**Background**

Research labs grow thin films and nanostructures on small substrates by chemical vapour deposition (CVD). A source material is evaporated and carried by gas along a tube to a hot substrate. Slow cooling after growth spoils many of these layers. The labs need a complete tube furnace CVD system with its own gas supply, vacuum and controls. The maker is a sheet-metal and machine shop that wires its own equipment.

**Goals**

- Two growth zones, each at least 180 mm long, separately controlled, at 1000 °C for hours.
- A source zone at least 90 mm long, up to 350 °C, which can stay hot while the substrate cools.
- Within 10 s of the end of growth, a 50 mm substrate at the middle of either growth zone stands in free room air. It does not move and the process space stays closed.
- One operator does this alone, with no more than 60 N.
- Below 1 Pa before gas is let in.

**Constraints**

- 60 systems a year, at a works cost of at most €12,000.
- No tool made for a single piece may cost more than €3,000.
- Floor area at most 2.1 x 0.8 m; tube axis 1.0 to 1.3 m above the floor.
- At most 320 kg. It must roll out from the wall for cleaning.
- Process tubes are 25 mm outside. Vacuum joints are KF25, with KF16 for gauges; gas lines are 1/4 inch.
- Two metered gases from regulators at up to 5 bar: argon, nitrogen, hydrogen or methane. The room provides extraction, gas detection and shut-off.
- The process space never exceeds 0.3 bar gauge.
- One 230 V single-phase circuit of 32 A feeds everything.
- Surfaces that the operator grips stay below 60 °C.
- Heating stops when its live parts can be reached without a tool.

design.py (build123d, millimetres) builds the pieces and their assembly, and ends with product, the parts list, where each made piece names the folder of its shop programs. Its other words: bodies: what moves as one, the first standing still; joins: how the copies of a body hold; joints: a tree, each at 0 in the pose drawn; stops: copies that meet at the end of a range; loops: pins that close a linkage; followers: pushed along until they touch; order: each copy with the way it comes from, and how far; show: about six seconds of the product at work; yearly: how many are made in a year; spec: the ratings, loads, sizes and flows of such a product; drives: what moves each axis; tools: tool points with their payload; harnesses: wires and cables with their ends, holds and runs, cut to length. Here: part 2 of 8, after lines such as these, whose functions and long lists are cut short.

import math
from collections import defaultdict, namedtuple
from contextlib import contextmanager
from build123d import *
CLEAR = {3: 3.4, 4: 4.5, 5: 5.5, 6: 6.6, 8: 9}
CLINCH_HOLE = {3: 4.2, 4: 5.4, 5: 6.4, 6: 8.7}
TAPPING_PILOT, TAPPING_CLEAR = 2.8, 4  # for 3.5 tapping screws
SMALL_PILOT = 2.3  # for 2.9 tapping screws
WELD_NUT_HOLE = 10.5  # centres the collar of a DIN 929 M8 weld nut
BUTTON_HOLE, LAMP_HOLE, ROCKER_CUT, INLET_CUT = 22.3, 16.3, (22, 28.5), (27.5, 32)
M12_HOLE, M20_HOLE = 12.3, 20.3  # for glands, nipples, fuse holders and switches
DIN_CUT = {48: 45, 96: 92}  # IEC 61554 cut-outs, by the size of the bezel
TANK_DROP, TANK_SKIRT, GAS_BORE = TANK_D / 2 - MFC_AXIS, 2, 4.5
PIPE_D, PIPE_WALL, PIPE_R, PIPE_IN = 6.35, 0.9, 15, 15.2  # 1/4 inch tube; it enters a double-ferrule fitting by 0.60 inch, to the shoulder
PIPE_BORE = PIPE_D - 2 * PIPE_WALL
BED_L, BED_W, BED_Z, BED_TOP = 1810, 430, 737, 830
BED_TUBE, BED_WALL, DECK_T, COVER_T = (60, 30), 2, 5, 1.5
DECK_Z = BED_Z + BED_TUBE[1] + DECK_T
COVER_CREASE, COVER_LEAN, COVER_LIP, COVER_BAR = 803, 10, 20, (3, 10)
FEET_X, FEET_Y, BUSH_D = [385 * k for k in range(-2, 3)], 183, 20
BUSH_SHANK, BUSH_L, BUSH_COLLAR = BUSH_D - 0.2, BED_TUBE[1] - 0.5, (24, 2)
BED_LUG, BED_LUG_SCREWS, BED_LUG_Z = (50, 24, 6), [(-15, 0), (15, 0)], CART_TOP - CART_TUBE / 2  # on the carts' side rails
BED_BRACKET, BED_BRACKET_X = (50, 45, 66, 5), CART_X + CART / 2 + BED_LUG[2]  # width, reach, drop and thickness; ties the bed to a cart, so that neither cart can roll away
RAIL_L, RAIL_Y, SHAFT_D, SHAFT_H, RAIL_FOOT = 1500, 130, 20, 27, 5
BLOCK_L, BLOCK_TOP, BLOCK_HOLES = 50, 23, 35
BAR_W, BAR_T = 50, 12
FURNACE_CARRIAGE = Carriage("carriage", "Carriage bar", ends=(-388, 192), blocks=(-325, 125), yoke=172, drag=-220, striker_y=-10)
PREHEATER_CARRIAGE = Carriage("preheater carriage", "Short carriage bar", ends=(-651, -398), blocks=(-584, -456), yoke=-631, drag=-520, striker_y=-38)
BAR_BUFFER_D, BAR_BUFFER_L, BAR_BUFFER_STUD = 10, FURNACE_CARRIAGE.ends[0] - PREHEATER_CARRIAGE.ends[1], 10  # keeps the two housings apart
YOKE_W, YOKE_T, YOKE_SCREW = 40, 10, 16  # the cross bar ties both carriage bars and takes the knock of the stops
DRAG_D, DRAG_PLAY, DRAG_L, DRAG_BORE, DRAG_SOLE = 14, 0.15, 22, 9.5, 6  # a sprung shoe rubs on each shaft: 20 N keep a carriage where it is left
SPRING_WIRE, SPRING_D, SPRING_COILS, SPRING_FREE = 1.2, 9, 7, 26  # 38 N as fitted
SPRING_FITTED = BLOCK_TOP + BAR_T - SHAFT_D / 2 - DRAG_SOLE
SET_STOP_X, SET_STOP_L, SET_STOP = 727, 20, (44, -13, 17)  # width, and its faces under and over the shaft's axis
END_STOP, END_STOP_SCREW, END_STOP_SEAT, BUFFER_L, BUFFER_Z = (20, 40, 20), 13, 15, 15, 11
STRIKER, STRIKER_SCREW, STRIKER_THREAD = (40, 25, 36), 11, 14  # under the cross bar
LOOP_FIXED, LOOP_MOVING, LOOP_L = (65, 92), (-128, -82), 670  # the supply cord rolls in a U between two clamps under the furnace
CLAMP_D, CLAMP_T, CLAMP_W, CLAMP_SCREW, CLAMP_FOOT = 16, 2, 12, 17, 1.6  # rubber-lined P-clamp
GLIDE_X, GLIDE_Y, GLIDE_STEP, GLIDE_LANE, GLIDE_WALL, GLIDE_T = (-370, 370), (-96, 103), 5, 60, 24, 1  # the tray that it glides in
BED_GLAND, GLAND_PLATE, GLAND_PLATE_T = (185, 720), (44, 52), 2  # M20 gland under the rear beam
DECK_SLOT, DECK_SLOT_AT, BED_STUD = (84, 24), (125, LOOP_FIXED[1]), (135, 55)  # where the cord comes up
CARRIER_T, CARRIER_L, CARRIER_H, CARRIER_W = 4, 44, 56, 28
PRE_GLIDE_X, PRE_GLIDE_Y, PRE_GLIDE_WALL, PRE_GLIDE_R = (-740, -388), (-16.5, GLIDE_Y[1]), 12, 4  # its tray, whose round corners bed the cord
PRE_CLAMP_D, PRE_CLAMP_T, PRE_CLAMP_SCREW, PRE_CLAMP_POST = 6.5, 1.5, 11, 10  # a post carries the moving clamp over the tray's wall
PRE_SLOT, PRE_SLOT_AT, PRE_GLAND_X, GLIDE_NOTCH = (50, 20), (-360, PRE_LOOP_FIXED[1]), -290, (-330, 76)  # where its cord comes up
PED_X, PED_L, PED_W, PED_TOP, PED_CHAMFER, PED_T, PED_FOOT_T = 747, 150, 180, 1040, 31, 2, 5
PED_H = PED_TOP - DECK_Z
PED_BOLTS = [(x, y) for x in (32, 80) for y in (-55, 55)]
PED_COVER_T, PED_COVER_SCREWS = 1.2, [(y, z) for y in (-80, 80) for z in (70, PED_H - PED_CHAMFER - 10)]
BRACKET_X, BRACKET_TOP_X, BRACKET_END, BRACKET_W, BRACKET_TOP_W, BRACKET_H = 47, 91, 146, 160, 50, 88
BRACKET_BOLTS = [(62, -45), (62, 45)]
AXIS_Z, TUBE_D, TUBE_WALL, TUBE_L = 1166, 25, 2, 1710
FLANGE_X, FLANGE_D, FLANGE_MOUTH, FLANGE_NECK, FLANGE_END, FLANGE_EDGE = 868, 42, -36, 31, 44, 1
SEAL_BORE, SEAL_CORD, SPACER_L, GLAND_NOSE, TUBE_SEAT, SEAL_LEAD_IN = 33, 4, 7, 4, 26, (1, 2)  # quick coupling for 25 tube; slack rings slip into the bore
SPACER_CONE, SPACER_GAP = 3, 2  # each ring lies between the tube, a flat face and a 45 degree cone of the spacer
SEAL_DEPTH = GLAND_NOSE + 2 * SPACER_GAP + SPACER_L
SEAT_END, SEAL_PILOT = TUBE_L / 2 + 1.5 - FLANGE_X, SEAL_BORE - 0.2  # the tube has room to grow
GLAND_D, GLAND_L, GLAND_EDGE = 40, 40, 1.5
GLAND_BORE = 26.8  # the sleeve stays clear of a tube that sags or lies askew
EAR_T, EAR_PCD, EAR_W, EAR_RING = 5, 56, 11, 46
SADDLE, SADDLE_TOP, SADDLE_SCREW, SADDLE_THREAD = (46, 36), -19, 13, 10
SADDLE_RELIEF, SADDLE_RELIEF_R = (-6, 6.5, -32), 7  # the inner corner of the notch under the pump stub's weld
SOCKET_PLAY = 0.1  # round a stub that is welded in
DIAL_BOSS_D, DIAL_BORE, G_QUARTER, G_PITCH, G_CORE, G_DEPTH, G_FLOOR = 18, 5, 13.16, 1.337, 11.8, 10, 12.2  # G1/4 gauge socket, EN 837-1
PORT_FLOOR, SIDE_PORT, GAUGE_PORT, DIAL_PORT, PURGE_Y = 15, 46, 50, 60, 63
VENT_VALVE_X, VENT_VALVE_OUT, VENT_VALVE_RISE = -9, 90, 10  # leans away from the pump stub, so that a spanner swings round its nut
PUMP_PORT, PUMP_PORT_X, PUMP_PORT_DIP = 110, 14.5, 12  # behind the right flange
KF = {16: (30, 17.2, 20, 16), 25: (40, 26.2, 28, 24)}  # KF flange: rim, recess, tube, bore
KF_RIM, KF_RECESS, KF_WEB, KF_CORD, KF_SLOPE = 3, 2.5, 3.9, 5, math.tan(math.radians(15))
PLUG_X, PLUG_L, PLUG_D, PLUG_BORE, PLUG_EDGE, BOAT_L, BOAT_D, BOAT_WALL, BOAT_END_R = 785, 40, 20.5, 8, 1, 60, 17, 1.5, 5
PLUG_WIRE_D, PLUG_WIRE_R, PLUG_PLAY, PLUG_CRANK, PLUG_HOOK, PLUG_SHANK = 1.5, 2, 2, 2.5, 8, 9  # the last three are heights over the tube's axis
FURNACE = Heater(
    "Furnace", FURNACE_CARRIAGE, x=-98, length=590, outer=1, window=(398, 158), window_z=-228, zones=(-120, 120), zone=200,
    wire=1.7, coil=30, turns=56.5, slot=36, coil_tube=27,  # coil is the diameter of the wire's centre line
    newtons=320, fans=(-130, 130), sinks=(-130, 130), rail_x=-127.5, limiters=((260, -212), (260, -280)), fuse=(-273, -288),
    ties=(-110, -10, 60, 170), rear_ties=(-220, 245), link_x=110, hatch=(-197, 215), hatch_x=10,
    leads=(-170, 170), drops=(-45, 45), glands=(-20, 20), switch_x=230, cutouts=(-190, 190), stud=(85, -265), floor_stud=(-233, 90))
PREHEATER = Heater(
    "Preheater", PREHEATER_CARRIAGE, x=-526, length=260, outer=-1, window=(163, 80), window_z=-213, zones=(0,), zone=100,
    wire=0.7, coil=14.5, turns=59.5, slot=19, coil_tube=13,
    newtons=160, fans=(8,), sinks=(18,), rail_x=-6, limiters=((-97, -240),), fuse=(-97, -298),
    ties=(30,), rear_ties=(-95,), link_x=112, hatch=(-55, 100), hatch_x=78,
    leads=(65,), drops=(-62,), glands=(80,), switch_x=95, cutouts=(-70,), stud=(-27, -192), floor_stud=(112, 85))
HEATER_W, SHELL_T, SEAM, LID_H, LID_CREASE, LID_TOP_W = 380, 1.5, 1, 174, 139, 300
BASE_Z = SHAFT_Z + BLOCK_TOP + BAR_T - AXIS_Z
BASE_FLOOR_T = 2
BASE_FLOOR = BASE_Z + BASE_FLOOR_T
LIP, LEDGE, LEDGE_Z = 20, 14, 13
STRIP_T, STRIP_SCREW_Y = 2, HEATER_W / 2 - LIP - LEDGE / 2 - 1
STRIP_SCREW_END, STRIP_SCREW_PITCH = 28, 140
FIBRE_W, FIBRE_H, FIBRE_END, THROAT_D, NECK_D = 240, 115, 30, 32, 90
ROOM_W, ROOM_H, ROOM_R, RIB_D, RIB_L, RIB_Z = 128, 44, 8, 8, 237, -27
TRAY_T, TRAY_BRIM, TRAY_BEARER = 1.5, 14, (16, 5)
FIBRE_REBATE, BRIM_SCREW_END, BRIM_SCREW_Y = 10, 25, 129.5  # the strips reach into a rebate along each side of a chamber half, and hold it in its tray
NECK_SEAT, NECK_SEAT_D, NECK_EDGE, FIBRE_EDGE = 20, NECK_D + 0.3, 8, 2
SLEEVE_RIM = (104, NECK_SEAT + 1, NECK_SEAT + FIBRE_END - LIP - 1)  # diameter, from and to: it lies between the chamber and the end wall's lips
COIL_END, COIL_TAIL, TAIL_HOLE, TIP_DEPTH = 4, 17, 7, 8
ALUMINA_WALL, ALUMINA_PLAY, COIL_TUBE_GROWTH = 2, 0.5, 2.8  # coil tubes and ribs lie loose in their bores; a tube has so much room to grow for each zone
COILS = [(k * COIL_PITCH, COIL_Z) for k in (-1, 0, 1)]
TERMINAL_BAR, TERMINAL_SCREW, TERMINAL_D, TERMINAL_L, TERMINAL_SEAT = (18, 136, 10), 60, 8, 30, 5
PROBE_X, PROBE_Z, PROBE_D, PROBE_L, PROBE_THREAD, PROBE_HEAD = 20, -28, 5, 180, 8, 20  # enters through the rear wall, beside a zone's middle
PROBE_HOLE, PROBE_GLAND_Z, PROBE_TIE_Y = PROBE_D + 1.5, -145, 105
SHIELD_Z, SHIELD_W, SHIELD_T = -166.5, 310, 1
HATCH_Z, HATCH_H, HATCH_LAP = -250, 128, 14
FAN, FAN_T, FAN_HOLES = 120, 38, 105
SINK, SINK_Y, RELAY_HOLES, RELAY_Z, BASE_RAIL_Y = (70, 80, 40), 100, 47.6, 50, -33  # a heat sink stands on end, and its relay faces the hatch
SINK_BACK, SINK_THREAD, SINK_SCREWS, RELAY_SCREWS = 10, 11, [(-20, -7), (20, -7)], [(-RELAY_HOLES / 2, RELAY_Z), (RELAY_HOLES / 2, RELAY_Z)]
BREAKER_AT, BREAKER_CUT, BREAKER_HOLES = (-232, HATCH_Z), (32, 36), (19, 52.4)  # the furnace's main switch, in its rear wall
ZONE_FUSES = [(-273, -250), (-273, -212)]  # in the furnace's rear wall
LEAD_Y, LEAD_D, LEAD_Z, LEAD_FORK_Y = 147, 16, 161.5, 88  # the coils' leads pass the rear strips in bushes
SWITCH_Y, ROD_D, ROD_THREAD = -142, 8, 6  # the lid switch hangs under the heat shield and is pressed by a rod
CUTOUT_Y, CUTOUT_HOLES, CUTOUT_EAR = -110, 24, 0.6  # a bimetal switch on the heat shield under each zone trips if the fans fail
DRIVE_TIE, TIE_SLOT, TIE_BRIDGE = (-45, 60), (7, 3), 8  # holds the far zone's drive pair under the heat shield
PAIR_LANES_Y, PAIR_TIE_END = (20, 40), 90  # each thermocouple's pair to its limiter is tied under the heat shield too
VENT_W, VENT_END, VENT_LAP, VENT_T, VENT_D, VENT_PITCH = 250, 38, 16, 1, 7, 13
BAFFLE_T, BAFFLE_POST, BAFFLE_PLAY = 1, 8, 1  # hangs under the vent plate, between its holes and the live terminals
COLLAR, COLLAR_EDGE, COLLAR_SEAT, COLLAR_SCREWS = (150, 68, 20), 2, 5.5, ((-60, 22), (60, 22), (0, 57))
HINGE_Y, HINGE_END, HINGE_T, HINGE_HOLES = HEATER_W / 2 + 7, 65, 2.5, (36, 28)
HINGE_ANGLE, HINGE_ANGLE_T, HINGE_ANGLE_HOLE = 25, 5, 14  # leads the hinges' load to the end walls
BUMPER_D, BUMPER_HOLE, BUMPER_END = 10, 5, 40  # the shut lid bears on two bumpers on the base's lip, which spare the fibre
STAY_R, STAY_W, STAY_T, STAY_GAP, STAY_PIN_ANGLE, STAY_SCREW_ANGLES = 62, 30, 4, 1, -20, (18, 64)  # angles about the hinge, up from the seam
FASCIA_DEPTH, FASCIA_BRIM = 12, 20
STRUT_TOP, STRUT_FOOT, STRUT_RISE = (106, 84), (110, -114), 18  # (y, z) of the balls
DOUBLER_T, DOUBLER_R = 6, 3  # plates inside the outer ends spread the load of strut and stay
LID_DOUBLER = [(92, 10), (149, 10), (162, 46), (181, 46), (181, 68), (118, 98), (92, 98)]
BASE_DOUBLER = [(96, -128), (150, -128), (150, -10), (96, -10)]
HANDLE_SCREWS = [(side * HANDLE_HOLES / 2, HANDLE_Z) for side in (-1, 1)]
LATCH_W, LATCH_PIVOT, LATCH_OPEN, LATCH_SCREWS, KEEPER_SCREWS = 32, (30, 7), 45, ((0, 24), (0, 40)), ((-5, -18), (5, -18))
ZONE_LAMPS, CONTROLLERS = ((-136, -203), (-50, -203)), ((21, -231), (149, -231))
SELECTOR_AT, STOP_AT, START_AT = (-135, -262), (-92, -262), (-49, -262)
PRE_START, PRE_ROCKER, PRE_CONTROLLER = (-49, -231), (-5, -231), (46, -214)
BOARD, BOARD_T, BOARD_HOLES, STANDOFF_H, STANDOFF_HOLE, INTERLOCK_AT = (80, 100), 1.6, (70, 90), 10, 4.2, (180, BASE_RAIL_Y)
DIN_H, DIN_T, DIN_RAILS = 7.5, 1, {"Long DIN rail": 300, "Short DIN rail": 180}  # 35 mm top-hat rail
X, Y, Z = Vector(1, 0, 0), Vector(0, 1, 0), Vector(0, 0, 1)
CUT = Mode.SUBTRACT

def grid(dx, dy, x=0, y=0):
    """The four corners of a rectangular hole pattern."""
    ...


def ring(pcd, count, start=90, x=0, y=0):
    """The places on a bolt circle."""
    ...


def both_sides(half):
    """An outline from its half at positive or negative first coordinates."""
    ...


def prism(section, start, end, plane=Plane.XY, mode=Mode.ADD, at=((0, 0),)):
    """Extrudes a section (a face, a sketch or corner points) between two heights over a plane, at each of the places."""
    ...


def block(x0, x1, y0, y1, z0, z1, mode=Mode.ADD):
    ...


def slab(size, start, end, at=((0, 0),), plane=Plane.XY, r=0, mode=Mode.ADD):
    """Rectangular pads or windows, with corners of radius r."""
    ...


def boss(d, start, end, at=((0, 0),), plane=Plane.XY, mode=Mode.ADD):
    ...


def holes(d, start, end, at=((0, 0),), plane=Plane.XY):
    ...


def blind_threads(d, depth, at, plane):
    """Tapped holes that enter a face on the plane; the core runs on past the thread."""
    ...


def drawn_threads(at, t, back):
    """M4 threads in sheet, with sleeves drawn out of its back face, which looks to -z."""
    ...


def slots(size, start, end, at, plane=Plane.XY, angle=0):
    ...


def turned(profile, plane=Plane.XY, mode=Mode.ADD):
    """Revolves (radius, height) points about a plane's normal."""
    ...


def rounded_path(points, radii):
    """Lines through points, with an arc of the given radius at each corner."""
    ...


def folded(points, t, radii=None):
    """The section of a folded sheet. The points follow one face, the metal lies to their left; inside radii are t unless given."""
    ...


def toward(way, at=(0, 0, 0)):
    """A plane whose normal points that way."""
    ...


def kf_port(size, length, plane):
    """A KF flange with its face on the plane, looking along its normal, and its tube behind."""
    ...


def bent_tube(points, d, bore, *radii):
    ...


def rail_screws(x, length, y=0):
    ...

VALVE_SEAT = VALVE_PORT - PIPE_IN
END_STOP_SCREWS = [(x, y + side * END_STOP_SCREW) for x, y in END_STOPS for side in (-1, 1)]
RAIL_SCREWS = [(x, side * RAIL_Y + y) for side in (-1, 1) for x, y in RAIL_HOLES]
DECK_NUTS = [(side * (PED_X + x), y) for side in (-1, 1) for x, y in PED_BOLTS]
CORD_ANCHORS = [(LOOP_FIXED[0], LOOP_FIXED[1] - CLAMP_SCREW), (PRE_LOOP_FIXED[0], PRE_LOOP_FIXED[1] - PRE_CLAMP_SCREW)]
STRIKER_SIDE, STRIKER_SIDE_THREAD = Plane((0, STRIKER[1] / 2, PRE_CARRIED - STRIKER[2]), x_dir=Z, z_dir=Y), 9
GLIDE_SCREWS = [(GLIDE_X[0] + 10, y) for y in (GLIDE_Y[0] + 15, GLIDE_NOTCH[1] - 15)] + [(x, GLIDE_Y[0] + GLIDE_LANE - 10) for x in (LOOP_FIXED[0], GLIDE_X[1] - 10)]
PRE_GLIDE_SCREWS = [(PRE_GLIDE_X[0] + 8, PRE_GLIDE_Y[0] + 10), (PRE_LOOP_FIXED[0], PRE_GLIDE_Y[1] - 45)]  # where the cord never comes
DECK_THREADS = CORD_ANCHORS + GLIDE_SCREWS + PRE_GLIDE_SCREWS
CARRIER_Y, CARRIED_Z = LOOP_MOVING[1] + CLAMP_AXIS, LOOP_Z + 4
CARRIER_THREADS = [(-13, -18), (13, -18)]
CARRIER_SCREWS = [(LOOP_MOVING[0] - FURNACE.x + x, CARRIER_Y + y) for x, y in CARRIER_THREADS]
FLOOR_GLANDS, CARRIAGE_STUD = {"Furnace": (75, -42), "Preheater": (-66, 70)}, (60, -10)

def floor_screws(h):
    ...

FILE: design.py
def make_foot_bush():
    with BuildPart() as bush:
        boss(BUSH_SHANK, 0, BUSH_L)
        chamfer(bush.edges().sort_by(Axis.Z)[-1], 1)
        boss(BUSH_COLLAR[0], -BUSH_COLLAR[1], 0)
        holes(12, -BUSH_COLLAR[1], BUSH_L)
    return bush.part


def make_bed_lug():
    wide, high, thick = BED_LUG
    with BuildPart() as lug:
        slab((wide, high), 0, thick)
        holes(6, 0, thick, BED_LUG_SCREWS)
    return lug.part


def make_bed_bracket():  # drawn for the right end: the lug's face is x = 0, the beam's underside z = 0
    wide, reach, drop, thick = BED_BRACKET
    with BuildPart() as bracket:
        prism(folded([(thick, -drop), (thick, 0), (-reach, 0)], thick), -wide / 2, wide / 2, Plane.XZ)
        slots((12, CLEAR[6]), 0, thick, [(y, BED_LUG_Z - BED_Z + z) for y, z in BED_LUG_SCREWS], Plane.YZ, angle=90)  # the bed is levelled first
    return bracket.part


def make_bed_deck():
    with BuildPart() as deck:
        slab((BED_L - 2 * COVER_T, BED_W - 2 * COVER_T), 0, DECK_T)
        holes(5, 0, DECK_T, RAIL_SCREWS + END_STOP_SCREWS)
        holes(4, 0, DECK_T, DECK_THREADS)
        slots(DECK_SLOT, 0, DECK_T, [DECK_SLOT_AT])
        slots(PRE_SLOT, 0, DECK_T, [PRE_SLOT_AT])
        holes(WELD_NUT_HOLE, 0, DECK_T, DECK_NUTS)
        holes(14, 0, DECK_T, [(x, side * FEET_Y) for side in (-1, 1) for x in FEET_X])  # the feet's stems stand up through the deck
    return deck.part


COVER_EDGE = [(BED_W / 2, -DECK_T), (BED_W / 2, COVER_CREASE - DECK_Z), (BED_W / 2 - COVER_LEAN, BED_TOP - DECK_Z)]
COVER_TIP = (BED_W / 2 - COVER_LEAN - COVER_LIP, BED_TOP - DECK_Z)


def make_bed_cover():
    with BuildPart() as cover:
        prism(folded([*COVER_EDGE, COVER_TIP], COVER_T), -BED_L / 2 + COVER_T, BED_L / 2 - COVER_T, Plane.YZ)
    return cover.part


def make_cover_bar():
    with BuildPart() as bar:
        slab(COVER_BAR, -BED_L / 2 + COVER_T, BED_L / 2 - COVER_T, plane=Plane.YZ)
    return bar.part


def make_gland_plate():
    with BuildPart() as plate:
        slab(GLAND_PLATE, -GLAND_PLATE_T, 0, [(0, -9)], r=3)
        holes(M20_HOLE, -GLAND_PLATE_T, 0)
    return plate.part


def make_bed_end_plate():
    beam = FEET_Y + BED_TUBE[0] / 2
    with BuildPart() as plate:
        prism(both_sides([(beam, BED_Z - DECK_Z), (beam, -DECK_T), *COVER_EDGE]), 0, COVER_T)
    return plate.part


BAR_COUNTERBORE = (11, 6.5)


def bar_seats(h):
    """The screws of the ball blocks, then the two of the cross bar."""
    return [place for x in h.carriage.blocks for place in grid(BLOCK_HOLES, BLOCK_HOLES, x)] + [(h.carriage.yoke, y) for y in (-YOKE_SCREW, YOKE_SCREW)]


def bar_threads(h):
    return [(h.x + x, 0) for x, _ in floor_screws(h)[::2]]


def carriage_bar(h):
    block(*h.carriage.ends, -BAR_W / 2, BAR_W / 2, 0, BAR_T)
    holes(CLEAR[6], 0, BAR_T, bar_seats(h))
    holes(BAR_COUNTERBORE[0], BAR_T - BAR_COUNTERBORE[1], BAR_T, bar_seats(h))
    holes(6, 0, BAR_T, bar_threads(h))
    holes(DRAG_D, 0, BAR_T, [(h.carriage.drag, 0)])


def make_carriage_bar():
    with BuildPart() as bar:
        carriage_bar(FURNACE)
    return bar.part


BAR_NOSE, BAR_NOSE_THREAD = toward(X, (PREHEATER_CARRIAGE.ends[1], 0, BAR_T / 2)), BAR_BUFFER_STUD + 2


def make_short_carriage_bar():
    with BuildPart() as bar:
        carriage_bar(PREHEATER)
        blind_threads(4, BAR_NOSE_THREAD, [(0, 0)], BAR_NOSE)
    return bar.part


YOKE_THREADS = [(0, rail + y) for rail in (-RAIL_Y, RAIL_Y) for y in (-YOKE_SCREW, YOKE_SCREW)]
STRIKER_SCREWS = [(x, c.striker_y) for c in (FURNACE_CARRIAGE, PREHEATER_CARRIAGE) for x in (-STRIKER_SCREW, STRIKER_SCREW)]  # one cross bar serves both carriages


def make_cross_bar():
    with BuildPart() as bar:
        slab((YOKE_W, 2 * RAIL_Y + BAR_W), -YOKE_T, 0)
        holes(6, -YOKE_T, 0, YOKE_THREADS)
        holes(CLEAR[6], -YOKE_T, 0, STRIKER_SCREWS)
    return bar.part


def make_drag_shoe():
    with BuildPart() as shoe:
        boss(DRAG_D - DRAG_PLAY, 0, DRAG_L)
        chamfer(shoe.edges().sort_by(Axis.Z)[-1], 0.5)
        holes(DRAG_BORE, DRAG_SOLE, DRAG_L)
    return shoe.part


def make_drag_spring():  # sits in the shoe and bears on the heater's floor
    with BuildPart() as spring:
        boss(SPRING_D, 0, SPRING_FITTED)
        holes(SPRING_D - 2 * SPRING_WIRE, 0, SPRING_FITTED)
    return spring.part


def make_end_stop():
    long, wide, high = END_STOP
    with BuildPart() as stop:
        slab((long, wide), 0, high)
        holes(CLEAR[5], 0, high, [(0, -END_STOP_SCREW), (0, END_STOP_SCREW)])
        holes(10, END_STOP_SEAT, high, [(0, -END_STOP_SCREW), (0, END_STOP_SCREW)])
        holes(6, -long / 2, long / 2, [(0, BUFFER_Z)], Plane.YZ)
    return stop.part


def make_striker():
    with BuildPart() as striker:
        slab(STRIKER[:2], -STRIKER[2], 0)
        blind_threads(6, STRIKER_THREAD, [(-STRIKER_SCREW, 0), (STRIKER_SCREW, 0)], Plane.XY)
        blind_threads(4, STRIKER_SIDE_THREAD, [(PRE_CLAMP_SCREW, 0)], STRIKER_SIDE)  # for the clamp of the preheater's cord
    return striker.part


CARRIER_CLAMP = (0, CARRIED_Z + CLAMP_SCREW - AXIS_Z - BASE_Z)


def make_cord_carrier():  # hangs under the furnace and takes the cord along
    with BuildPart() as carrier:
        prism(folded([(CARRIER_T, -CARRIER_H), (CARRIER_T, 0), (-CARRIER_W, 0)], CARRIER_T), -CARRIER_L / 2, CARRIER_L / 2, Plane.YZ)
        holes(4, -CARRIER_T, 0, CARRIER_THREADS)
        holes(4, -CARRIER_T, 0, [CARRIER_CLAMP], Plane.XZ)
    return carrier.part


def tray_section(front, rear, wall, r=GLIDE_T):
    return folded([(front - GLIDE_T, wall), (front - GLIDE_T, 0), (rear + GLIDE_T, 0), (rear + GLIDE_T, wall)], GLIDE_T, [r, r])


def make_cord_tray():  # its walls guide both legs of the U; beyond the bend's reach only a lane is left for each
    (front, rear), far = GLIDE_Y, GLIDE_X[1] + GLIDE_LANE
    with BuildPart() as tray:
        prism(tray_section(front, rear, GLIDE_WALL), *GLIDE_X, Plane.YZ)
        slab((far - GLIDE_STEP, rear - front - 2 * GLIDE_LANE), 0, GLIDE_T, [((far + GLIDE_STEP) / 2, (front + rear) / 2)], r=6, mode=CUT)
        block(LOOP_FIXED[0] + CLAMP_W, far, 0, rear + GLIDE_T, 0, GLIDE_WALL, CUT)
        block(GLIDE_X[0], *GLIDE_NOTCH, rear + GLIDE_T, 0, GLIDE_WALL, CUT)
        holes(CLEAR[4], 0, GLIDE_T, CORD_ANCHORS[:1] + GLIDE_SCREWS)
    return tray.part


def make_preheater_cord_tray():  # its walls guide the U over the bend's whole reach
    with BuildPart() as tray:
        prism(tray_section(*PRE_GLIDE_Y, PRE_GLIDE_WALL, PRE_GLIDE_R), *PRE_GLIDE_X, Plane.YZ)
        holes(CLEAR[4], 0, GLIDE_T, CORD_ANCHORS[1:] + PRE_GLIDE_SCREWS)
    return tray.part


def make_set_stop():
    wide, low, high = SET_STOP
    with BuildPart() as stop:
        block(-SET_STOP_L / 2, SET_STOP_L / 2, -wide / 2, wide / 2, low, high)
        chamfer(stop.edges().filter_by(Axis.X), 1)
        holes(SHAFT_D + 0.1, -SET_STOP_L, SET_STOP_L, plane=Plane.YZ)
        block(-SET_STOP_L, SET_STOP_L, -7, 7, low, 0, CUT)  # passes the shaft's support
        holes(6, 0, wide / 2, plane=Plane.XZ)
    return stop.part


# Pedestals

def make_pedestal_shell():
    half, top = PED_W / 2, PED_H - PED_T
    corner = PED_CHAMFER + PED_T * math.sqrt(2)
    with BuildPart() as shell:
        prism(folded([(PED_COVER_T, -half + 18), (PED_COVER_T, -half), (PED_L, -half), (PED_L, half), (PED_COVER_T, half), (PED_COVER_T, half - 18)], PED_T), 0, top)
        with BuildSketch(Plane.XZ) as room:  # the seat of the cap
            with BuildLine():
                add(rounded_path([Vector(0, PED_H - corner), Vector(corner - PED_T, top), Vector(PED_L, top)], [PED_T]))
                Polyline((PED_L, top), (PED_L, PED_H), (0, PED_H), (0, PED_H - corner))
            make_face()
        extrude(room.sketch, half, both=True, mode=CUT)
        block(0, PED_COVER_T + 2 * PED_T, -half, half, PED_H - corner + PED_COVER_T, PED_H, CUT)  # the flanges and their bends end square
        holes(CLINCH_HOLE[3], 0, 5, PED_COVER_SCREWS, Plane.YZ)
    return shell.part


def make_pedestal_cap():
    with BuildPart() as cap:
        prism(folded([(PED_L, PED_H), (PED_CHAMFER, PED_H), (0, PED_H - PED_CHAMFER)], PED_T), -PED_W / 2, PED_W / 2, Plane.XZ)
        holes(CLINCH_HOLE[6], PED_H - PED_T, PED_H, BRACKET_BOLTS)
    return cap.part


def make_pedestal_foot():
    start, end = PED_COVER_T + PED_T, PED_L - PED_T
    with BuildPart() as foot:
        slab((end - start, PED_W - 2 * PED_T), 0, PED_FOOT_T, [((start + end) / 2, 0)], r=4)
        slots((15, CLEAR[8]), 0, PED_FOOT_T, PED_BOLTS, angle=90)
    return foot.part


def make_pedestal_cover():
    high = PED_H - PED_CHAMFER - 3
    with BuildPart() as cover:
        slab((PED_W - 4, high), 0, PED_COVER_T, [(0, high / 2 + 1)], Plane.YZ, r=2)
        holes(CLEAR[3], 0, PED_COVER_T, PED_COVER_SCREWS, Plane.YZ)
    return cover.part


BRACKET_SIDE = [(BRACKET_W / 2, PED_T), (BRACKET_TOP_W / 2, BRACKET_H)]
SADDLE_SCREWS = [(FLANGE_X - PED_X + x, 0) for x in (-SADDLE_SCREW, SADDLE_SCREW)]


def make_bracket_hood():
    (wide, low), (narrow, high) = BRACKET_SIDE
    slant = math.hypot(wide - narrow, high - low) - 2 * PED_T
    with BuildPart() as hood:
        prism(folded(both_sides(BRACKET_SIDE), PED_T), BRACKET_TOP_X, BRACKET_END - PED_T, Plane.YZ)
        for side in (-1, 1):  # each side widens toward its foot
            face = Plane((0, side * wide, low), x_dir=X, z_dir=X.cross(Vector(0, side * (narrow - wide), high - low)))
            prism([(BRACKET_X, 0), (BRACKET_TOP_X, 0), (BRACKET_TOP_X, slant)], *sorted((0, side * PED_T)), face)
        slots((12, CLEAR[6]), BRACKET_H - PED_T, BRACKET_H, SADDLE_SCREWS)  # the flange is set to the tube's length
    return hood.part


def make_bracket_back():
    foot = BRACKET_W / 2 - 2.4  # lies between the hood's sides
    with BuildPart() as back:
        prism(folded([(BRACKET_X, 0), (BRACKET_END, 0), (BRACKET_END, BRACKET_H)], PED_T), -foot, foot, Plane.XZ)
        prism(both_sides([(BRACKET_W / 2, 0), *BRACKET_SIDE]), 0, PED_L, Plane.YZ, Mode.INTERSECT)
        slots((12, CLEAR[6]), 0, PED_T, BRACKET_BOLTS, angle=90)
    return back.part


# Tube and flanges. A flange's axis is x, with +x away from the furnace.

def make_process_tube():
    with BuildPart() as tube:
        boss(TUBE_D, -TUBE_L / 2, TUBE_L / 2)
        holes(TUBE_D - 2 * TUBE_WALL, -TUBE_L / 2, TUBE_L / 2)
    return tube.part


def ears(start, end, first):
    """A ring with three ears for the gland screws."""
    with BuildSketch() as section:
        Circle(EAR_RING / 2)
        with PolarLocations(EAR_PCD / 2 - 6, 3, first):
            SlotCenterToCenter(12, EAR_W)
        fillet(section.vertices().filter_by(lambda v: abs(math.hypot(v.X, v.Y) - EAR_RING / 2) < 0.01 and abs(v.Y) > 0.01), 3.5)
    prism(section.sketch, start, end, Plane.YZ)


SEAL_SEAT = [(SEAL_BORE / 2 + SEAL_LEAD_IN[0], FLANGE_MOUTH), (SEAL_BORE / 2, FLANGE_MOUTH + SEAL_LEAD_IN[1]), (SEAL_BORE / 2, FLANGE_MOUTH + SEAL_DEPTH),
             (TUBE_SEAT / 2, FLANGE_MOUTH + SEAL_DEPTH), (TUBE_SEAT / 2, SEAT_END)]  # lead-in, seal bore and tube seat
PUMP_WAY, VENT_WAY = Y.rotate(Axis.X, -PUMP_PORT_DIP), Y.rotate(Axis.X, VENT_VALVE_RISE)
Port = namedtuple("Port", "piece way socket bore reach x", defaults=(0,))
INLET_EAR, OUTLET_EAR = 180, 0
INLET_PORTS = [
    Port("Dial boss", Z, DIAL_BOSS_D, DIAL_BORE, DIAL_PORT),
    Port("Purge stub", Y, PIPE_D, GAS_BORE, 0),
    Port("Weld connector", -Y, 12, GAS_BORE, PORT_FLOOR),  # process gas
]
OUTLET_PORTS = [  # in the order of welding
    Port("Pump stub", PUMP_WAY, KF[25][2], 22, PUMP_PORT, PUMP_PORT_X),
    Port("Gauge stub", Z, *KF[16][2:], GAUGE_PORT),
    Port("Side stub", -Y, KF[25][2], 22, SIDE_PORT),
    Port("Vent stub", VENT_WAY, PIPE_D, GAS_BORE, 0, VENT_VALVE_X),
]


def flange_body(first_ear, ports):
    """KF25 flange at the outer end; at the inner end a quick coupling for the 25 tube."""
    r = FLANGE_D / 2
    with BuildPart() as flange:
        turned([(0, FLANGE_MOUTH), (r, FLANGE_MOUTH), (r, FLANGE_NECK - FLANGE_EDGE), (r - FLANGE_EDGE, FLANGE_NECK), (0, FLANGE_NECK)], Plane.YZ)
        ears(FLANGE_MOUTH, FLANGE_MOUTH + EAR_T, first_ear)
        kf_port(25, FLANGE_END - FLANGE_NECK, Plane.YZ.offset(FLANGE_END))
        turned([(0, FLANGE_MOUTH), *SEAL_SEAT, (0, SEAT_END)], Plane.YZ, CUT)
        holes(KF[25][3], SEAT_END, FLANGE_NECK, plane=Plane.YZ)
        holes(4, FLANGE_MOUTH, FLANGE_MOUTH + EAR_T, ring(EAR_PCD, 3, first_ear), Plane.YZ)
        for port in ports:
            holes(port.socket + SOCKET_PLAY, PORT_FLOOR, FLANGE_D, plane=toward(port.way, X * port.x))
            holes(port.bore, 0, PORT_FLOOR, plane=toward(port.way, X * port.x))
    return flange.part


def make_inlet_flange():
    return flange_body(INLET_EAR, INLET_PORTS)


def make_outlet_flange():
    return flange_body(OUTLET_EAR, OUTLET_PORTS)


def make_seal_gland():  # its face stops on the flange's, metal to metal, so its nose alone sets the rings' squeeze
    r = GLAND_D / 2
    with BuildPart() as gland:
        turned([(0, -GLAND_L), (r - GLAND_EDGE, -GLAND_L), (r, -GLAND_L + GLAND_EDGE), (r, 0), (SEAL_PILOT / 2, 0), (SEAL_PILOT / 2, GLAND_NOSE), (0, GLAND_NOSE)], Plane.YZ)
        ears(-EAR_T, 0, 0)
        holes(GLAND_BORE, -GLAND_L, GLAND_NOSE, plane=Plane.YZ)
        holes(CLEAR[4], -GLAND_L, 0, ring(EAR_PCD, 3, 0), Plane.YZ)
    return gland.part


def make_seal_spacer():
    with BuildPart() as spacer:
        boss(SEAL_PILOT, 0, SPACER_L)
        holes(TUBE_SEAT, 0, SPACER_L)
        chamfer(spacer.edges().filter_by(GeomType.CIRCLE).group_by(SortBy.RADIUS)[0], SPACER_CONE)
    return spacer.part


SADDLE_Z = PED_TOP + BRACKET_H - AXIS_Z


def make_flange_saddle():
    with BuildPart() as saddle:
        slab(SADDLE, SADDLE_Z, SADDLE_TOP)
        holes(FLANGE_D, -SADDLE[0], SADDLE[0], plane=Plane.YZ)
        x, y, floor = SADDLE_RELIEF
        slab(SADDLE, floor, 0, [(x + SADDLE[0] / 2, y + SADDLE[1] / 2)], r=SADDLE_RELIEF_R, mode=CUT)
        blind_threads(6, SADDLE_THREAD, [(-SADDLE_SCREW, 0), (SADDLE_SCREW, 0)], toward(-Z, Z * SADDLE_Z))
    return saddle.part


def make_side_stub():  # KF25 flange
    with BuildPart() as stub:
        kf_port(25, SIDE_PORT - PORT_FLOOR, Plane.XY)
    return stub.part


def make_pump_stub():  # KF25 flange
    with BuildPart() as stub:
        kf_port(25, PUMP_PORT - PORT_FLOOR, Plane.XY)
    return stub.part


def make_gauge_stub():  # KF16 flange
    with BuildPart() as stub:
        kf_port(16, GAUGE_PORT - PORT_FLOOR, Plane.XY)
    return stub.part


def make_dial_boss():  # G1/4 for the dial
    with BuildPart() as socket:
        boss(DIAL_BOSS_D, PORT_FLOOR - DIAL_PORT, 0)
        chamfer(socket.edges().sort_by(Axis.Z)[-1], 0.5)
        holes(G_QUARTER, -G_DEPTH, 0)
        holes(G_CORE, -G_FLOOR, 0)
        holes(DIAL_BORE, PORT_FLOOR - DIAL_PORT, 0)
    return socket.part


def valve_stub(reach):  # 1/4 inch weld end
    with BuildPart() as stub:
        boss(PIPE_D, PORT_FLOOR, reach - VALVE_SEAT)
        holes(PIPE_BORE, 0, reach)
    return stub.part


def make_purge_stub():
    return valve_stub(PURGE_Y)


def make_vent_stub():
    return valve_stub(VENT_VALVE_OUT)


def make_tube_plug():
    with BuildPart() as plug:
        boss(PLUG_D, -PLUG_L / 2, PLUG_L / 2)
        chamfer(plug.edges().filter_by(GeomType.CIRCLE), PLUG_EDGE)
        holes(PLUG_BORE, -PLUG_L, PLUG_L)  # passes the gas and the plug's wire
    return plug.part


BLANK_FLOOR = FLANGE_END + KF_WEB + KF_RECESS - PLUG_WIRE_D / 2
PLUG_NEAR, PLUG_FAR = (PLUG_X - FLANGE_X + side * (PLUG_L / 2 + PLUG_PLAY) for side in (1, -1))
PLUG_WIRE = [(BLANK_FLOOR, 0, -PLUG_CRANK), (BLANK_FLOOR, 0, PLUG_SHANK), (PLUG_NEAR, 0, PLUG_SHANK), (PLUG_NEAR, 0, PLUG_CRANK), (PLUG_FAR, 0, PLUG_CRANK), (PLUG_FAR, 0, PLUG_HOOK)]

def make_plug_wire():  # ties a plug to the end blank; its crank lies in the plug's bore and holds it both ways against the gas
    with BuildPart() as wire:
        bent_tube(PLUG_WIRE, PLUG_WIRE_D, 0, PLUG_WIRE_R)
    return wire.part


def make_sample_boat():
    with BuildPart() as boat:
        with BuildSketch():
            RectangleRounded(BOAT_L, BOAT_D, BOAT_END_R)
            RectangleRounded(BOAT_L - 2 * BOAT_WALL, BOAT_D - 2 * BOAT_WALL, BOAT_END_R - BOAT_WALL, mode=CUT)
            split(bisect_by=Plane.XZ)
        revolve(axis=Axis.X, revolution_arc=180)
    return boat.part


# Heaters. Each function serves the furnace and the preheater.

HALF_W = HEATER_W / 2
RIM = [(HALF_W - LIP - LEDGE, LEDGE_Z), (HALF_W - LIP, LEDGE_Z), (HALF_W - LIP, SEAM), (HALF_W, SEAM)]  # ledge and lip, as on the lid's rear edge
LID_SIDE = [(HALF_W, LID_CREASE), (LID_TOP_W / 2, LID_H)]


def on_stay(angle):
    """A (y, z) place on the arc of a lid's stay."""
    return HINGE_Y - STAY_R * math.cos(math.radians(angle)), STAY_R * math.sin(math.radians(angle))


def stay_screws(lid):
    return [on_stay(angle) for angle in (STAY_SCREW_ANGLES if lid else [STAY_PIN_ANGLE])]


def hinges_x(h):
    return -h.length / 2 + HINGE_END, h.length / 2 - HINGE_END


def hinge_screws(h, side):
    return [(x + dx * HINGE_HOLES[0] / 2, side * HINGE_HOLES[1]) for x in hinges_x(h) for dx in (-1, 1)]


def strip_screws(h):
    span = h.length - 2 * STRIP_SCREW_END
    gaps = round(span / STRIP_SCREW_PITCH)
    return [span * (k / gaps - 0.5) for k in range(gaps + 1)]


def brim_screws(h, *sides):
    end = h.length / 2 - FIBRE_END - BRIM_SCREW_END
    return [(x, side * BRIM_SCREW_Y) for x in [-end, end] + [0] * (len(h.zones) - 1) for side in sides]


def bumpers(h):
    return [(side * (h.length / 2 - BUMPER_END), LIP / 2 - HALF_W) for side in (-1, 1)]


def hatch_opening(h):
    """Its length and its middle."""
    start, end = h.hatch
    return end - start, ((start + end) / 2, HATCH_Z)


def hatch_screws(h):
    long, middle = hatch_opening(h)
    return grid(long + HATCH_LAP, HATCH_H - 20, *middle)


def fan_screws(h):
    return [place for x in h.fans for place in grid(FAN_HOLES, FAN_HOLES, x, HATCH_Z)]


def vent_screws(h):
    return grid(h.length - 2 * VENT_END - VENT_LAP, VENT_W - VENT_LAP) + [(0, y * (VENT_W - VENT_LAP) / 2) for y in (-1, 1)] * (len(h.zones) - 1)


def fascia_studs(h):
    return grid(h.window[0] - 40, h.window[1] + FASCIA_BRIM, 0, h.window_z)


def shield_posts(h):
    return grid(h.length - 80, 180)


def cutout_screws(h):
    return [(x, CUTOUT_Y + side * CUTOUT_HOLES / 2) for x in h.cutouts for side in (-1, 1)]


def sink_screws(h):
    return [(x + dx, SINK_Y + dy) for x in h.sinks for dx, dy in SINK_SCREWS]


def coil_ends(h):
    """Where the tails leave: x, and the side of the coils that they leave at."""
    return [(x - side * (h.zone / 2 - COIL_END), side) for x in h.zones for side in (1, -1)]


TAILS_Y = [y for y, _ in COILS]  # from the middle of their terminal bar


def tails(h):
    return [(x, side * (y + h.coil / 2)) for x, side in coil_ends(h) for y in TAILS_Y]


def terminal_screws(h):
    return [(x, y + side * h.coil / 2) for x, side in coil_ends(h) for y in (-TERMINAL_SCREW, TERMINAL_SCREW)]


def back_from(x, by):
    """That far from x toward the heater's middle."""
    return x - math.copysign(by, x)


def probes(h):
    return [(back_from(x, PROBE_X), PROBE_Z) for x in h.zones]


def probe_glands(h):
    """The thermocouples' leads come back in above the fans."""
    return [(x, PROBE_GLAND_Z) for x in h.glands]


def ribs(h):
    return [(x, RIB_Z) for x in h.zones]


def pair_ties(h):
    return [(h.outer * (h.length / 2 - PAIR_TIE_END), y) for y in PAIR_LANES_Y[:len(h.zones)]]


def vent_window(h):
    return h.length - 2 * (VENT_END + VENT_LAP), VENT_W - 2 * VENT_LAP


def baffle_posts(h):
    """They stand on the webs between the vent holes."""
    x, y = ((size // VENT_PITCH / 2 - inset) * VENT_PITCH for size, inset in zip(vent_window(h), (2, 1)))
    return grid(2 * x, 2 * y) + [(side * VENT_PITCH / 2, side * y) for side in (-1, 1)] * (len(h.zones) - 1)


def front_wall(h):
    half = h.length / 2 - SHELL_T
    with BuildPart() as wall:
        prism(folded([*[(-y, -z) for y, z in RIM], (-HALF_W, BASE_Z)], SHELL_T), -half, half, Plane.YZ)
        slab(h.window, 0, HALF_W, [(0, h.window_z)], Plane.XZ, r=1, mode=CUT)
        holes(CLEAR[3], HALF_W - SHELL_T, HALF_W, KEEPER_SCREWS, Plane.XZ)
        holes(BUMPER_HOLE, -SEAM - SHELL_T, 0, bumpers(h))
        holes(TAPPING_PILOT, -LEDGE_Z - SHELL_T, 0, [(x, -STRIP_SCREW_Y) for x in strip_screws(h)])
    return wall.part


def rear_wall(h):
    half = h.length / 2 - SHELL_T
    with BuildPart() as wall:
        prism(folded([(HALF_W, BASE_Z), *[(y, -z) for y, z in reversed(RIM)]], SHELL_T), -half, half, Plane.YZ)
        long, middle = hatch_opening(h)
        slab((long, HATCH_H), -HALF_W, 0, [middle], Plane.XZ, r=4, mode=CUT)
        holes(CLEAR[PROBE_THREAD], -HALF_W, 0, probes(h), Plane.XZ)
        holes(M12_HOLE, -HALF_W, 0, [h.fuse, *probe_glands(h)], Plane.XZ)
        slab((DIN_CUT[48], DIN_CUT[48]), -HALF_W, 0, h.limiters, Plane.XZ, mode=CUT)
        if h is FURNACE:
            slab(BREAKER_CUT, -HALF_W, 0, [BREAKER_AT], Plane.XZ, mode=CUT)
            holes(CLEAR[3], -HALF_W, 0, grid(*BREAKER_HOLES, *BREAKER_AT), Plane.XZ)
            holes(BUTTON_HOLE, -HALF_W, 0, ZONE_FUSES, Plane.XZ)
        holes(TAPPING_PILOT, -HALF_W, 0, hatch_screws(h), Plane.XZ)
        holes(CLEAR[5], -HALF_W, 0, hinge_screws(h, -1), Plane.XZ)
        holes(TAPPING_PILOT, -LEDGE_Z - SHELL_T, 0, [(x, STRIP_SCREW_Y) for x in strip_screws(h)])
    return wall.part


def angle_threads(h):
    return [(x, HINGE_ANGLE_HOLE) for x, _ in hinge_screws(h, 1)]


def probe_threads(h):
    """In the base's hinge angle, whose x runs to the left."""
    return [(-x, z + HINGE_HOLES[1] + HINGE_ANGLE_HOLE) for x, z in probes(h)]


def hinge_angle(h):  # lies behind the hinges, from end wall to end wall
    half, leg, t = h.length / 2 - SHELL_T, HINGE_ANGLE, HINGE_ANGLE_T
    with BuildPart() as angle:
        prism([(0, 0), (leg, 0), (leg, t), (t, t), (t, leg), (0, leg)], -half, half, Plane.YZ)
        holes(5, -t, 0, angle_threads(h), Plane.XZ)
        holes(PROBE_THREAD, -t, 0, probe_threads(h), Plane.XZ)
    return angle.part


def base_threads(h):
    return rail_screws(h.rail_x, DIN_RAILS["Short DIN rail"], BASE_RAIL_Y)


def base_floor(h):
    with BuildPart() as floor:
        slab((h.length - 2 * SHELL_T, HEATER_W - 2 * SHELL_T), 0, BASE_FLOOR_T)
        holes(CLEAR[6], 0, BASE_FLOOR_T, floor_screws(h))
        holes(CLEAR[5], 0, BASE_FLOOR_T, shield_posts(h))
        drawn_threads(base_threads(h), BASE_FLOOR_T, 0)
        holes(CLEAR[4], 0, BASE_FLOOR_T, sink_screws(h))
        holes(M20_HOLE, 0, BASE_FLOOR_T, [FLOOR_GLANDS[h.name]])
        if h is FURNACE:
            holes(CLEAR[4], 0, BASE_FLOOR_T, CARRIER_SCREWS)
            holes(STANDOFF_HOLE, 0, BASE_FLOOR_T, grid(*BOARD_HOLES[::-1], *INTERLOCK_AT))
    return floor.part


def end_wall(lid, side, outer):
    """An end of a lid or base. Its outer face lies on x = 0 and looks to that side; an outer end takes a collar and a strut."""
    up, run = 1 if lid else -1, HALF_W - LIP - 3
    face = Plane.YZ.offset(-SHELL_T * (side > 0))
    lip = [(-side * LIP, up * SEAM), (0, up * SEAM), (0, up * 20)]
    with BuildPart() as wall:
        prism(both_sides([(HALF_W, SEAM), *LID_SIDE] if lid else [(HALF_W, BASE_Z), (HALF_W, -SEAM)]), 0, SHELL_T, face)
        fillet(wall.edges().filter_by(Axis.X).filter_by_position(Axis.Z, -2 * SEAM, LID_H + 1), 2 * SHELL_T)
        slab((2 * run + 3, 11), 0, SHELL_T, plane=face, mode=CUT)  # bend reliefs
        prism(folded(lip[::up * side], SHELL_T), -run, run, Plane.XZ)
        holes(NECK_SEAT_D, -LIP, LIP, plane=Plane.YZ)
        if outer:
            holes(CLINCH_HOLE[5], 0, SHELL_T, [(y, up * z) for y, z in COLLAR_SCREWS], face)
            holes(CLEAR[5], 0, SHELL_T, stay_screws(lid), face)
            holes(CLEAR[6], 0, SHELL_T, [STRUT_TOP if lid else STRUT_FOOT], face)
    return wall.part


def doubler(corners, ball, screws):
    with BuildPart() as plate:
        prism(corners, 0, DOUBLER_T)
        fillet(plate.edges().filter_by(Axis.Z), DOUBLER_R)
        holes(6, 0, DOUBLER_T, [ball])
        holes(5, 0, DOUBLER_T, screws)
    return plate.part


def make_lid_doubler():
    return doubler(LID_DOUBLER, STRUT_TOP, stay_screws(lid=True))


def make_base_doubler():
    return doubler(BASE_DOUBLER, STRUT_FOOT, stay_screws(lid=False))


def lid_shell(h):
    half = h.length / 2 - SHELL_T
    with BuildPart() as shell:
        prism(folded(both_sides([*RIM, *LID_SIDE]), SHELL_T), -half, half, Plane.YZ)
        slab(vent_window(h), LID_CREASE, LID_H, r=4, mode=CUT)
        holes(TAPPING_PILOT, LID_CREASE, LID_H, vent_screws(h))
        holes(TAPPING_PILOT, 0, LEDGE_Z + SHELL_T, [(x, side * STRIP_SCREW_Y) for x in strip_screws(h) for side in (-1, 1)])
        holes(CLEAR[5], -HALF_W, 0, hinge_screws(h, 1), Plane.XZ)
        holes(CLEAR[5], 0, HALF_W, HANDLE_SCREWS, Plane.XZ)
        holes(CLINCH_HOLE[3], 0, HALF_W, LATCH_SCREWS, Plane.XZ)
    return shell.part


def perforated(size, middle, t, *patterns):
    """A flat plate with round corners, punched with (diameter, places) patterns."""
    with BuildSketch() as blank:
        with Locations(middle):
            RectangleRounded(*size, 4)
    punched = [Pos(*place) * Wire.make_circle(d / 2) for d, places in patterns for place in places]
    extrude(Face(blank.face().outer_wire(), punched), t, dir=Z, clean=False)


def vent_plate(h):
    field = GridLocations(VENT_PITCH, VENT_PITCH, *[size // VENT_PITCH for size in vent_window(h)])
    with BuildPart() as plate:
        perforated((h.length - 2 * VENT_END, VENT_W), (0, 0), VENT_T,
                   (VENT_D, [place.position for place in field]), (TAPPING_CLEAR, vent_screws(h)), (STANDOFF_HOLE, baffle_posts(h)))
    return plate.part


def baffle(h):  # passes the lid's window with the vent plate and lies under every hole; the air goes round its edge
    with BuildPart() as plate:
        perforated([size - 2 * BAFFLE_PLAY for size in vent_window(h)], (0, 0), BAFFLE_T, (CLEAR[3], baffle_posts(h)))
    return plate.part


def hatch(h):  # carries the fans behind punched guards
    guards = [place for x in h.fans for pcd, count in ((46, 12), (66, 18), (86, 24), (106, 30)) for place in ring(pcd, count, 0, x, HATCH_Z)]
    long, middle = hatch_opening(h)
    with BuildPart() as cover:
        perforated((long + 2 * HATCH_LAP, HATCH_H + 2 * HATCH_LAP), middle, SHELL_T,
                   (8, guards), (TAPPING_CLEAR, hatch_screws(h)), (CLEAR[4], fan_screws(h)))
    return cover.part


def fascia(h):
    """A tray behind the window, with its face on z = 0 and a brim above and below."""
    (wide, high), wall = h.window, FASCIA_DEPTH - SHELL_T
    across = folded(both_sides([(high / 2 + FASCIA_BRIM, wall), (high / 2, wall), (high / 2, 0)]), SHELL_T)
    prism(across, -wide / 2 + SHELL_T, wide / 2 - SHELL_T, Plane.YZ, at=[(h.window_z, 0)])
    prism(folded(both_sides([(wide / 2, wall), (wide / 2, 0)]), SHELL_T), -high / 2 + SHELL_T, high / 2 - SHELL_T, Plane.XZ.offset(-h.window_z))
    holes(6, 0, wall, fascia_studs(h))


def make_furnace_fascia():
    with BuildPart() as plate:
        fascia(FURNACE)
        holes(LAMP_HOLE, -SHELL_T, 0, ZONE_LAMPS)
        holes(BUTTON_HOLE, -SHELL_T, 0, [SELECTOR_AT, STOP_AT, START_AT])
        slab((DIN_CUT[48], DIN_CUT[96]), -SHELL_T, 0, CONTROLLERS, mode=CUT)
    return plate.part


def make_preheater_fascia():
    with BuildPart() as plate:
        fascia(PREHEATER)
        holes(LAMP_HOLE, -SHELL_T, 0, [PRE_START])
        slab(ROCKER_CUT[::-1], -SHELL_T, 0, [PRE_ROCKER], mode=CUT)
        slab((DIN_CUT[48], DIN_CUT[48]), -SHELL_T, 0, [PRE_CONTROLLER], mode=CUT)
    return plate.part


def heat_shield(h):
    with BuildPart() as shield:
        prism(folded(both_sides([(SHIELD_W / 2, -10), (SHIELD_W / 2, 0)]), SHIELD_T), -h.length / 2 + 20, h.length / 2 - 20, Plane.YZ)
        holes(CLEAR[5], -SHIELD_T, 0, shield_posts(h))
        slots(TIE_SLOT, -SHIELD_T, 0, [(x + side * TIE_BRIDGE / 2, PROBE_TIE_Y) for x in h.glands for side in (-1, 1)], angle=90)
        holes(M12_HOLE, -SHIELD_T, 0, [(h.switch_x, SWITCH_Y)])
        slots(TIE_SLOT, -SHIELD_T, 0, [(x, y + side * TIE_BRIDGE / 2) for x, y in pair_ties(h) + [DRIVE_TIE] * (h is FURNACE) for side in (-1, 1)])
        holes(SMALL_PILOT, -SHIELD_T, 0, cutout_screws(h))
    return shield.part


POST_D, POST_THREAD, POST_L = 12, 12, SHIELD_Z - SHIELD_T - BASE_FLOOR


def make_shield_post():
    with BuildPart() as post:
        boss(POST_D, 0, POST_L)
        for end in (toward(-Z), Plane.XY.offset(POST_L)):
            blind_threads(5, POST_THREAD, [(0, 0)], end)
    return post.part


def chamber_tray(h):
    half, side, floor = h.length / 2 - FIBRE_END, FIBRE_W / 2 + TRAY_T, -FIBRE_H - TRAY_T
    brim = -LEDGE_Z - TRAY_T
    with BuildPart() as tray:
        prism(folded(both_sides([(-side - TRAY_BRIM, brim), (-side, brim), (-side, floor)]), TRAY_T), -half + TRAY_T, half - TRAY_T, Plane.YZ)
        prism(folded(both_sides([(-half - TRAY_T, -NECK_D / 2 - 10), (-half - TRAY_T, floor)]), TRAY_T), -side + 2 * TRAY_T, side - 2 * TRAY_T, Plane.XZ)
        holes(12, floor, -FIBRE_H, tails(h))
        holes(TAPPING_PILOT, floor, -FIBRE_H, terminal_screws(h))
        holes(TAPPING_PILOT, brim, 0, brim_screws(h, -1, 1))
        holes(2 * PROBE_D, -side, 0, probes(h), Plane.XZ)
    return tray.part


def make_tray_bearer():  # lies across a lower tray's end, on two spacers
    with BuildPart() as bearer:
        slab(TRAY_BEARER, -FIBRE_W / 2 + TRAY_T, FIBRE_W / 2 - TRAY_T, plane=Plane.YZ)
    return bearer.part


def slotted_strip(h, side):
    """Bridges the air gap between tray and shell. The front one passes the lid's pin, the rear one passes the lid's leads."""
    inner, outer, half = FIBRE_W / 2 - FIBRE_REBATE + 2, HALF_W - LIP - 2, h.length / 2 - LIP - 2
    port = h.leads[-1] if side > 0 else h.switch_x
    places = [(36 * k + 18 * (row % 2), side * (LEAD_Y + 8 * row)) for row in (-1, 0, 1) for k in range(-8, 9)]
    with BuildPart() as strip:
        slab((2 * half, outer - inner), 0, STRIP_T, [(0, side * (inner + outer) / 2)], r=2)
        slots((28, 4), 0, STRIP_T, [(x, y) for x, y in places if abs(x) < half - 18 and abs(abs(x) - port) > 24])
        if side > 0:
            holes(LEAD_D, 0, STRIP_T, [(-port, LEAD_Y), (port, LEAD_Y)])
        else:
            holes(CLEAR[ROD_D], 0, STRIP_T, [(port, SWITCH_Y)])
        holes(TAPPING_CLEAR, 0, STRIP_T, [(x, side * STRIP_SCREW_Y) for x in strip_screws(h)] + brim_screws(h, side))
    return strip.part


def hollow(d, start, end, at=(0, 0)):
    """A round room along x, with the cutter's radius in its corners."""
    wall = rounded_path([Vector(start, 0), Vector(start, d / 2), Vector(end, d / 2), Vector(end, -1)], [ROOM_R, ROOM_R])[:-1]
    rest = [Edge.make_line(a, b) for a, b in ((wall[-1] @ 1, Vector(end, 0)), (Vector(end, 0), Vector(start, 0))) if (b - a).length > 1e-6]
    revolve(Pos(0, *at) * Face(Wire(wall + rest)), Axis((0, *at), X), mode=CUT)


def chamber_lengths(h):
    """Half the lengths of a chamber half, of a zone's room and of a coil's slot."""
    return h.length / 2 - FIBRE_END - NECK_SEAT, h.zone / 2 + ROOM_R, (h.zone - COIL_END) / 2 + ROOM_R


def rebates(length):
    slab((length, 2 * FIBRE_REBATE), -LEDGE_Z, 0, [(0, -FIBRE_W / 2), (0, FIBRE_W / 2)], mode=CUT)


def chamber_half(h, lower):
    half, room, slot = chamber_lengths(h)
    with BuildPart() as fibre:
        block(-half, half, -FIBRE_W / 2, FIBRE_W / 2, -FIBRE_H, 0)
        chamfer(fibre.edges().group_by(Axis.Z)[0], FIBRE_EDGE)
        holes(THROAT_D, -half, half, plane=Plane.YZ)
        for x in h.zones:
            slab((2 * room, ROOM_W), -ROOM_H, 0, [(x, 0)], r=ROOM_R, mode=CUT)
            for y, z in COILS:
                slab((2 * slot, h.slot), z, 0, [(x, y)], r=ROOM_R, mode=CUT)
                hollow(h.slot, x - slot, x + slot, (y, z))
        holes(h.coil_tube + ALUMINA_PLAY, -half, half, COILS, Plane.YZ)  # every cross wall closes round the coil tubes
        holes(RIB_D + ALUMINA_PLAY, -FIBRE_W / 2, FIBRE_W / 2, ribs(h), Plane.XZ)
        holes(TAIL_HOLE, -FIBRE_H, 0, tails(h))
        holes(TAIL_HOLE, -FIBRE_H, TIP_DEPTH - FIBRE_H, terminal_screws(h))  # clear the screws' tips
        rebates(2 * half)
        if lower:
            holes(PROBE_HOLE, -FIBRE_W / 2, 0, probes(h), Plane.XZ)
    return fibre.part


def make_chamber_end():  # shuts the coil tubes' bores and seats a neck; the strips hold it in the tray
    with BuildPart() as board:
        block(0, NECK_SEAT, -FIBRE_W / 2, FIBRE_W / 2, -FIBRE_H, 0)
        chamfer(board.edges().group_by(Axis.Z)[0], FIBRE_EDGE)
        holes(NECK_SEAT_D, 0, NECK_SEAT, plane=Plane.YZ)
        rebates(2 * NECK_SEAT)
    return board.part


def fibre_ring(outer, bore, length, whole):
    """The end that sits in an end board is chamfered. A whole ring lies loose in its seat, kept by its rim, and lifts out with the tube."""
    with BuildPart() as piece:
        boss(outer, 0, length, plane=Plane.YZ)
        chamfer(piece.edges().filter_by(GeomType.CIRCLE).sort_by(Axis.X)[0], NECK_EDGE)
        if whole:
            boss(*SLEEVE_RIM, plane=Plane.YZ)
        else:
            split(bisect_by=Plane.XY, keep=Keep.BOTTOM)
        holes(bore, 0, length, plane=Plane.YZ)
    return piece.part
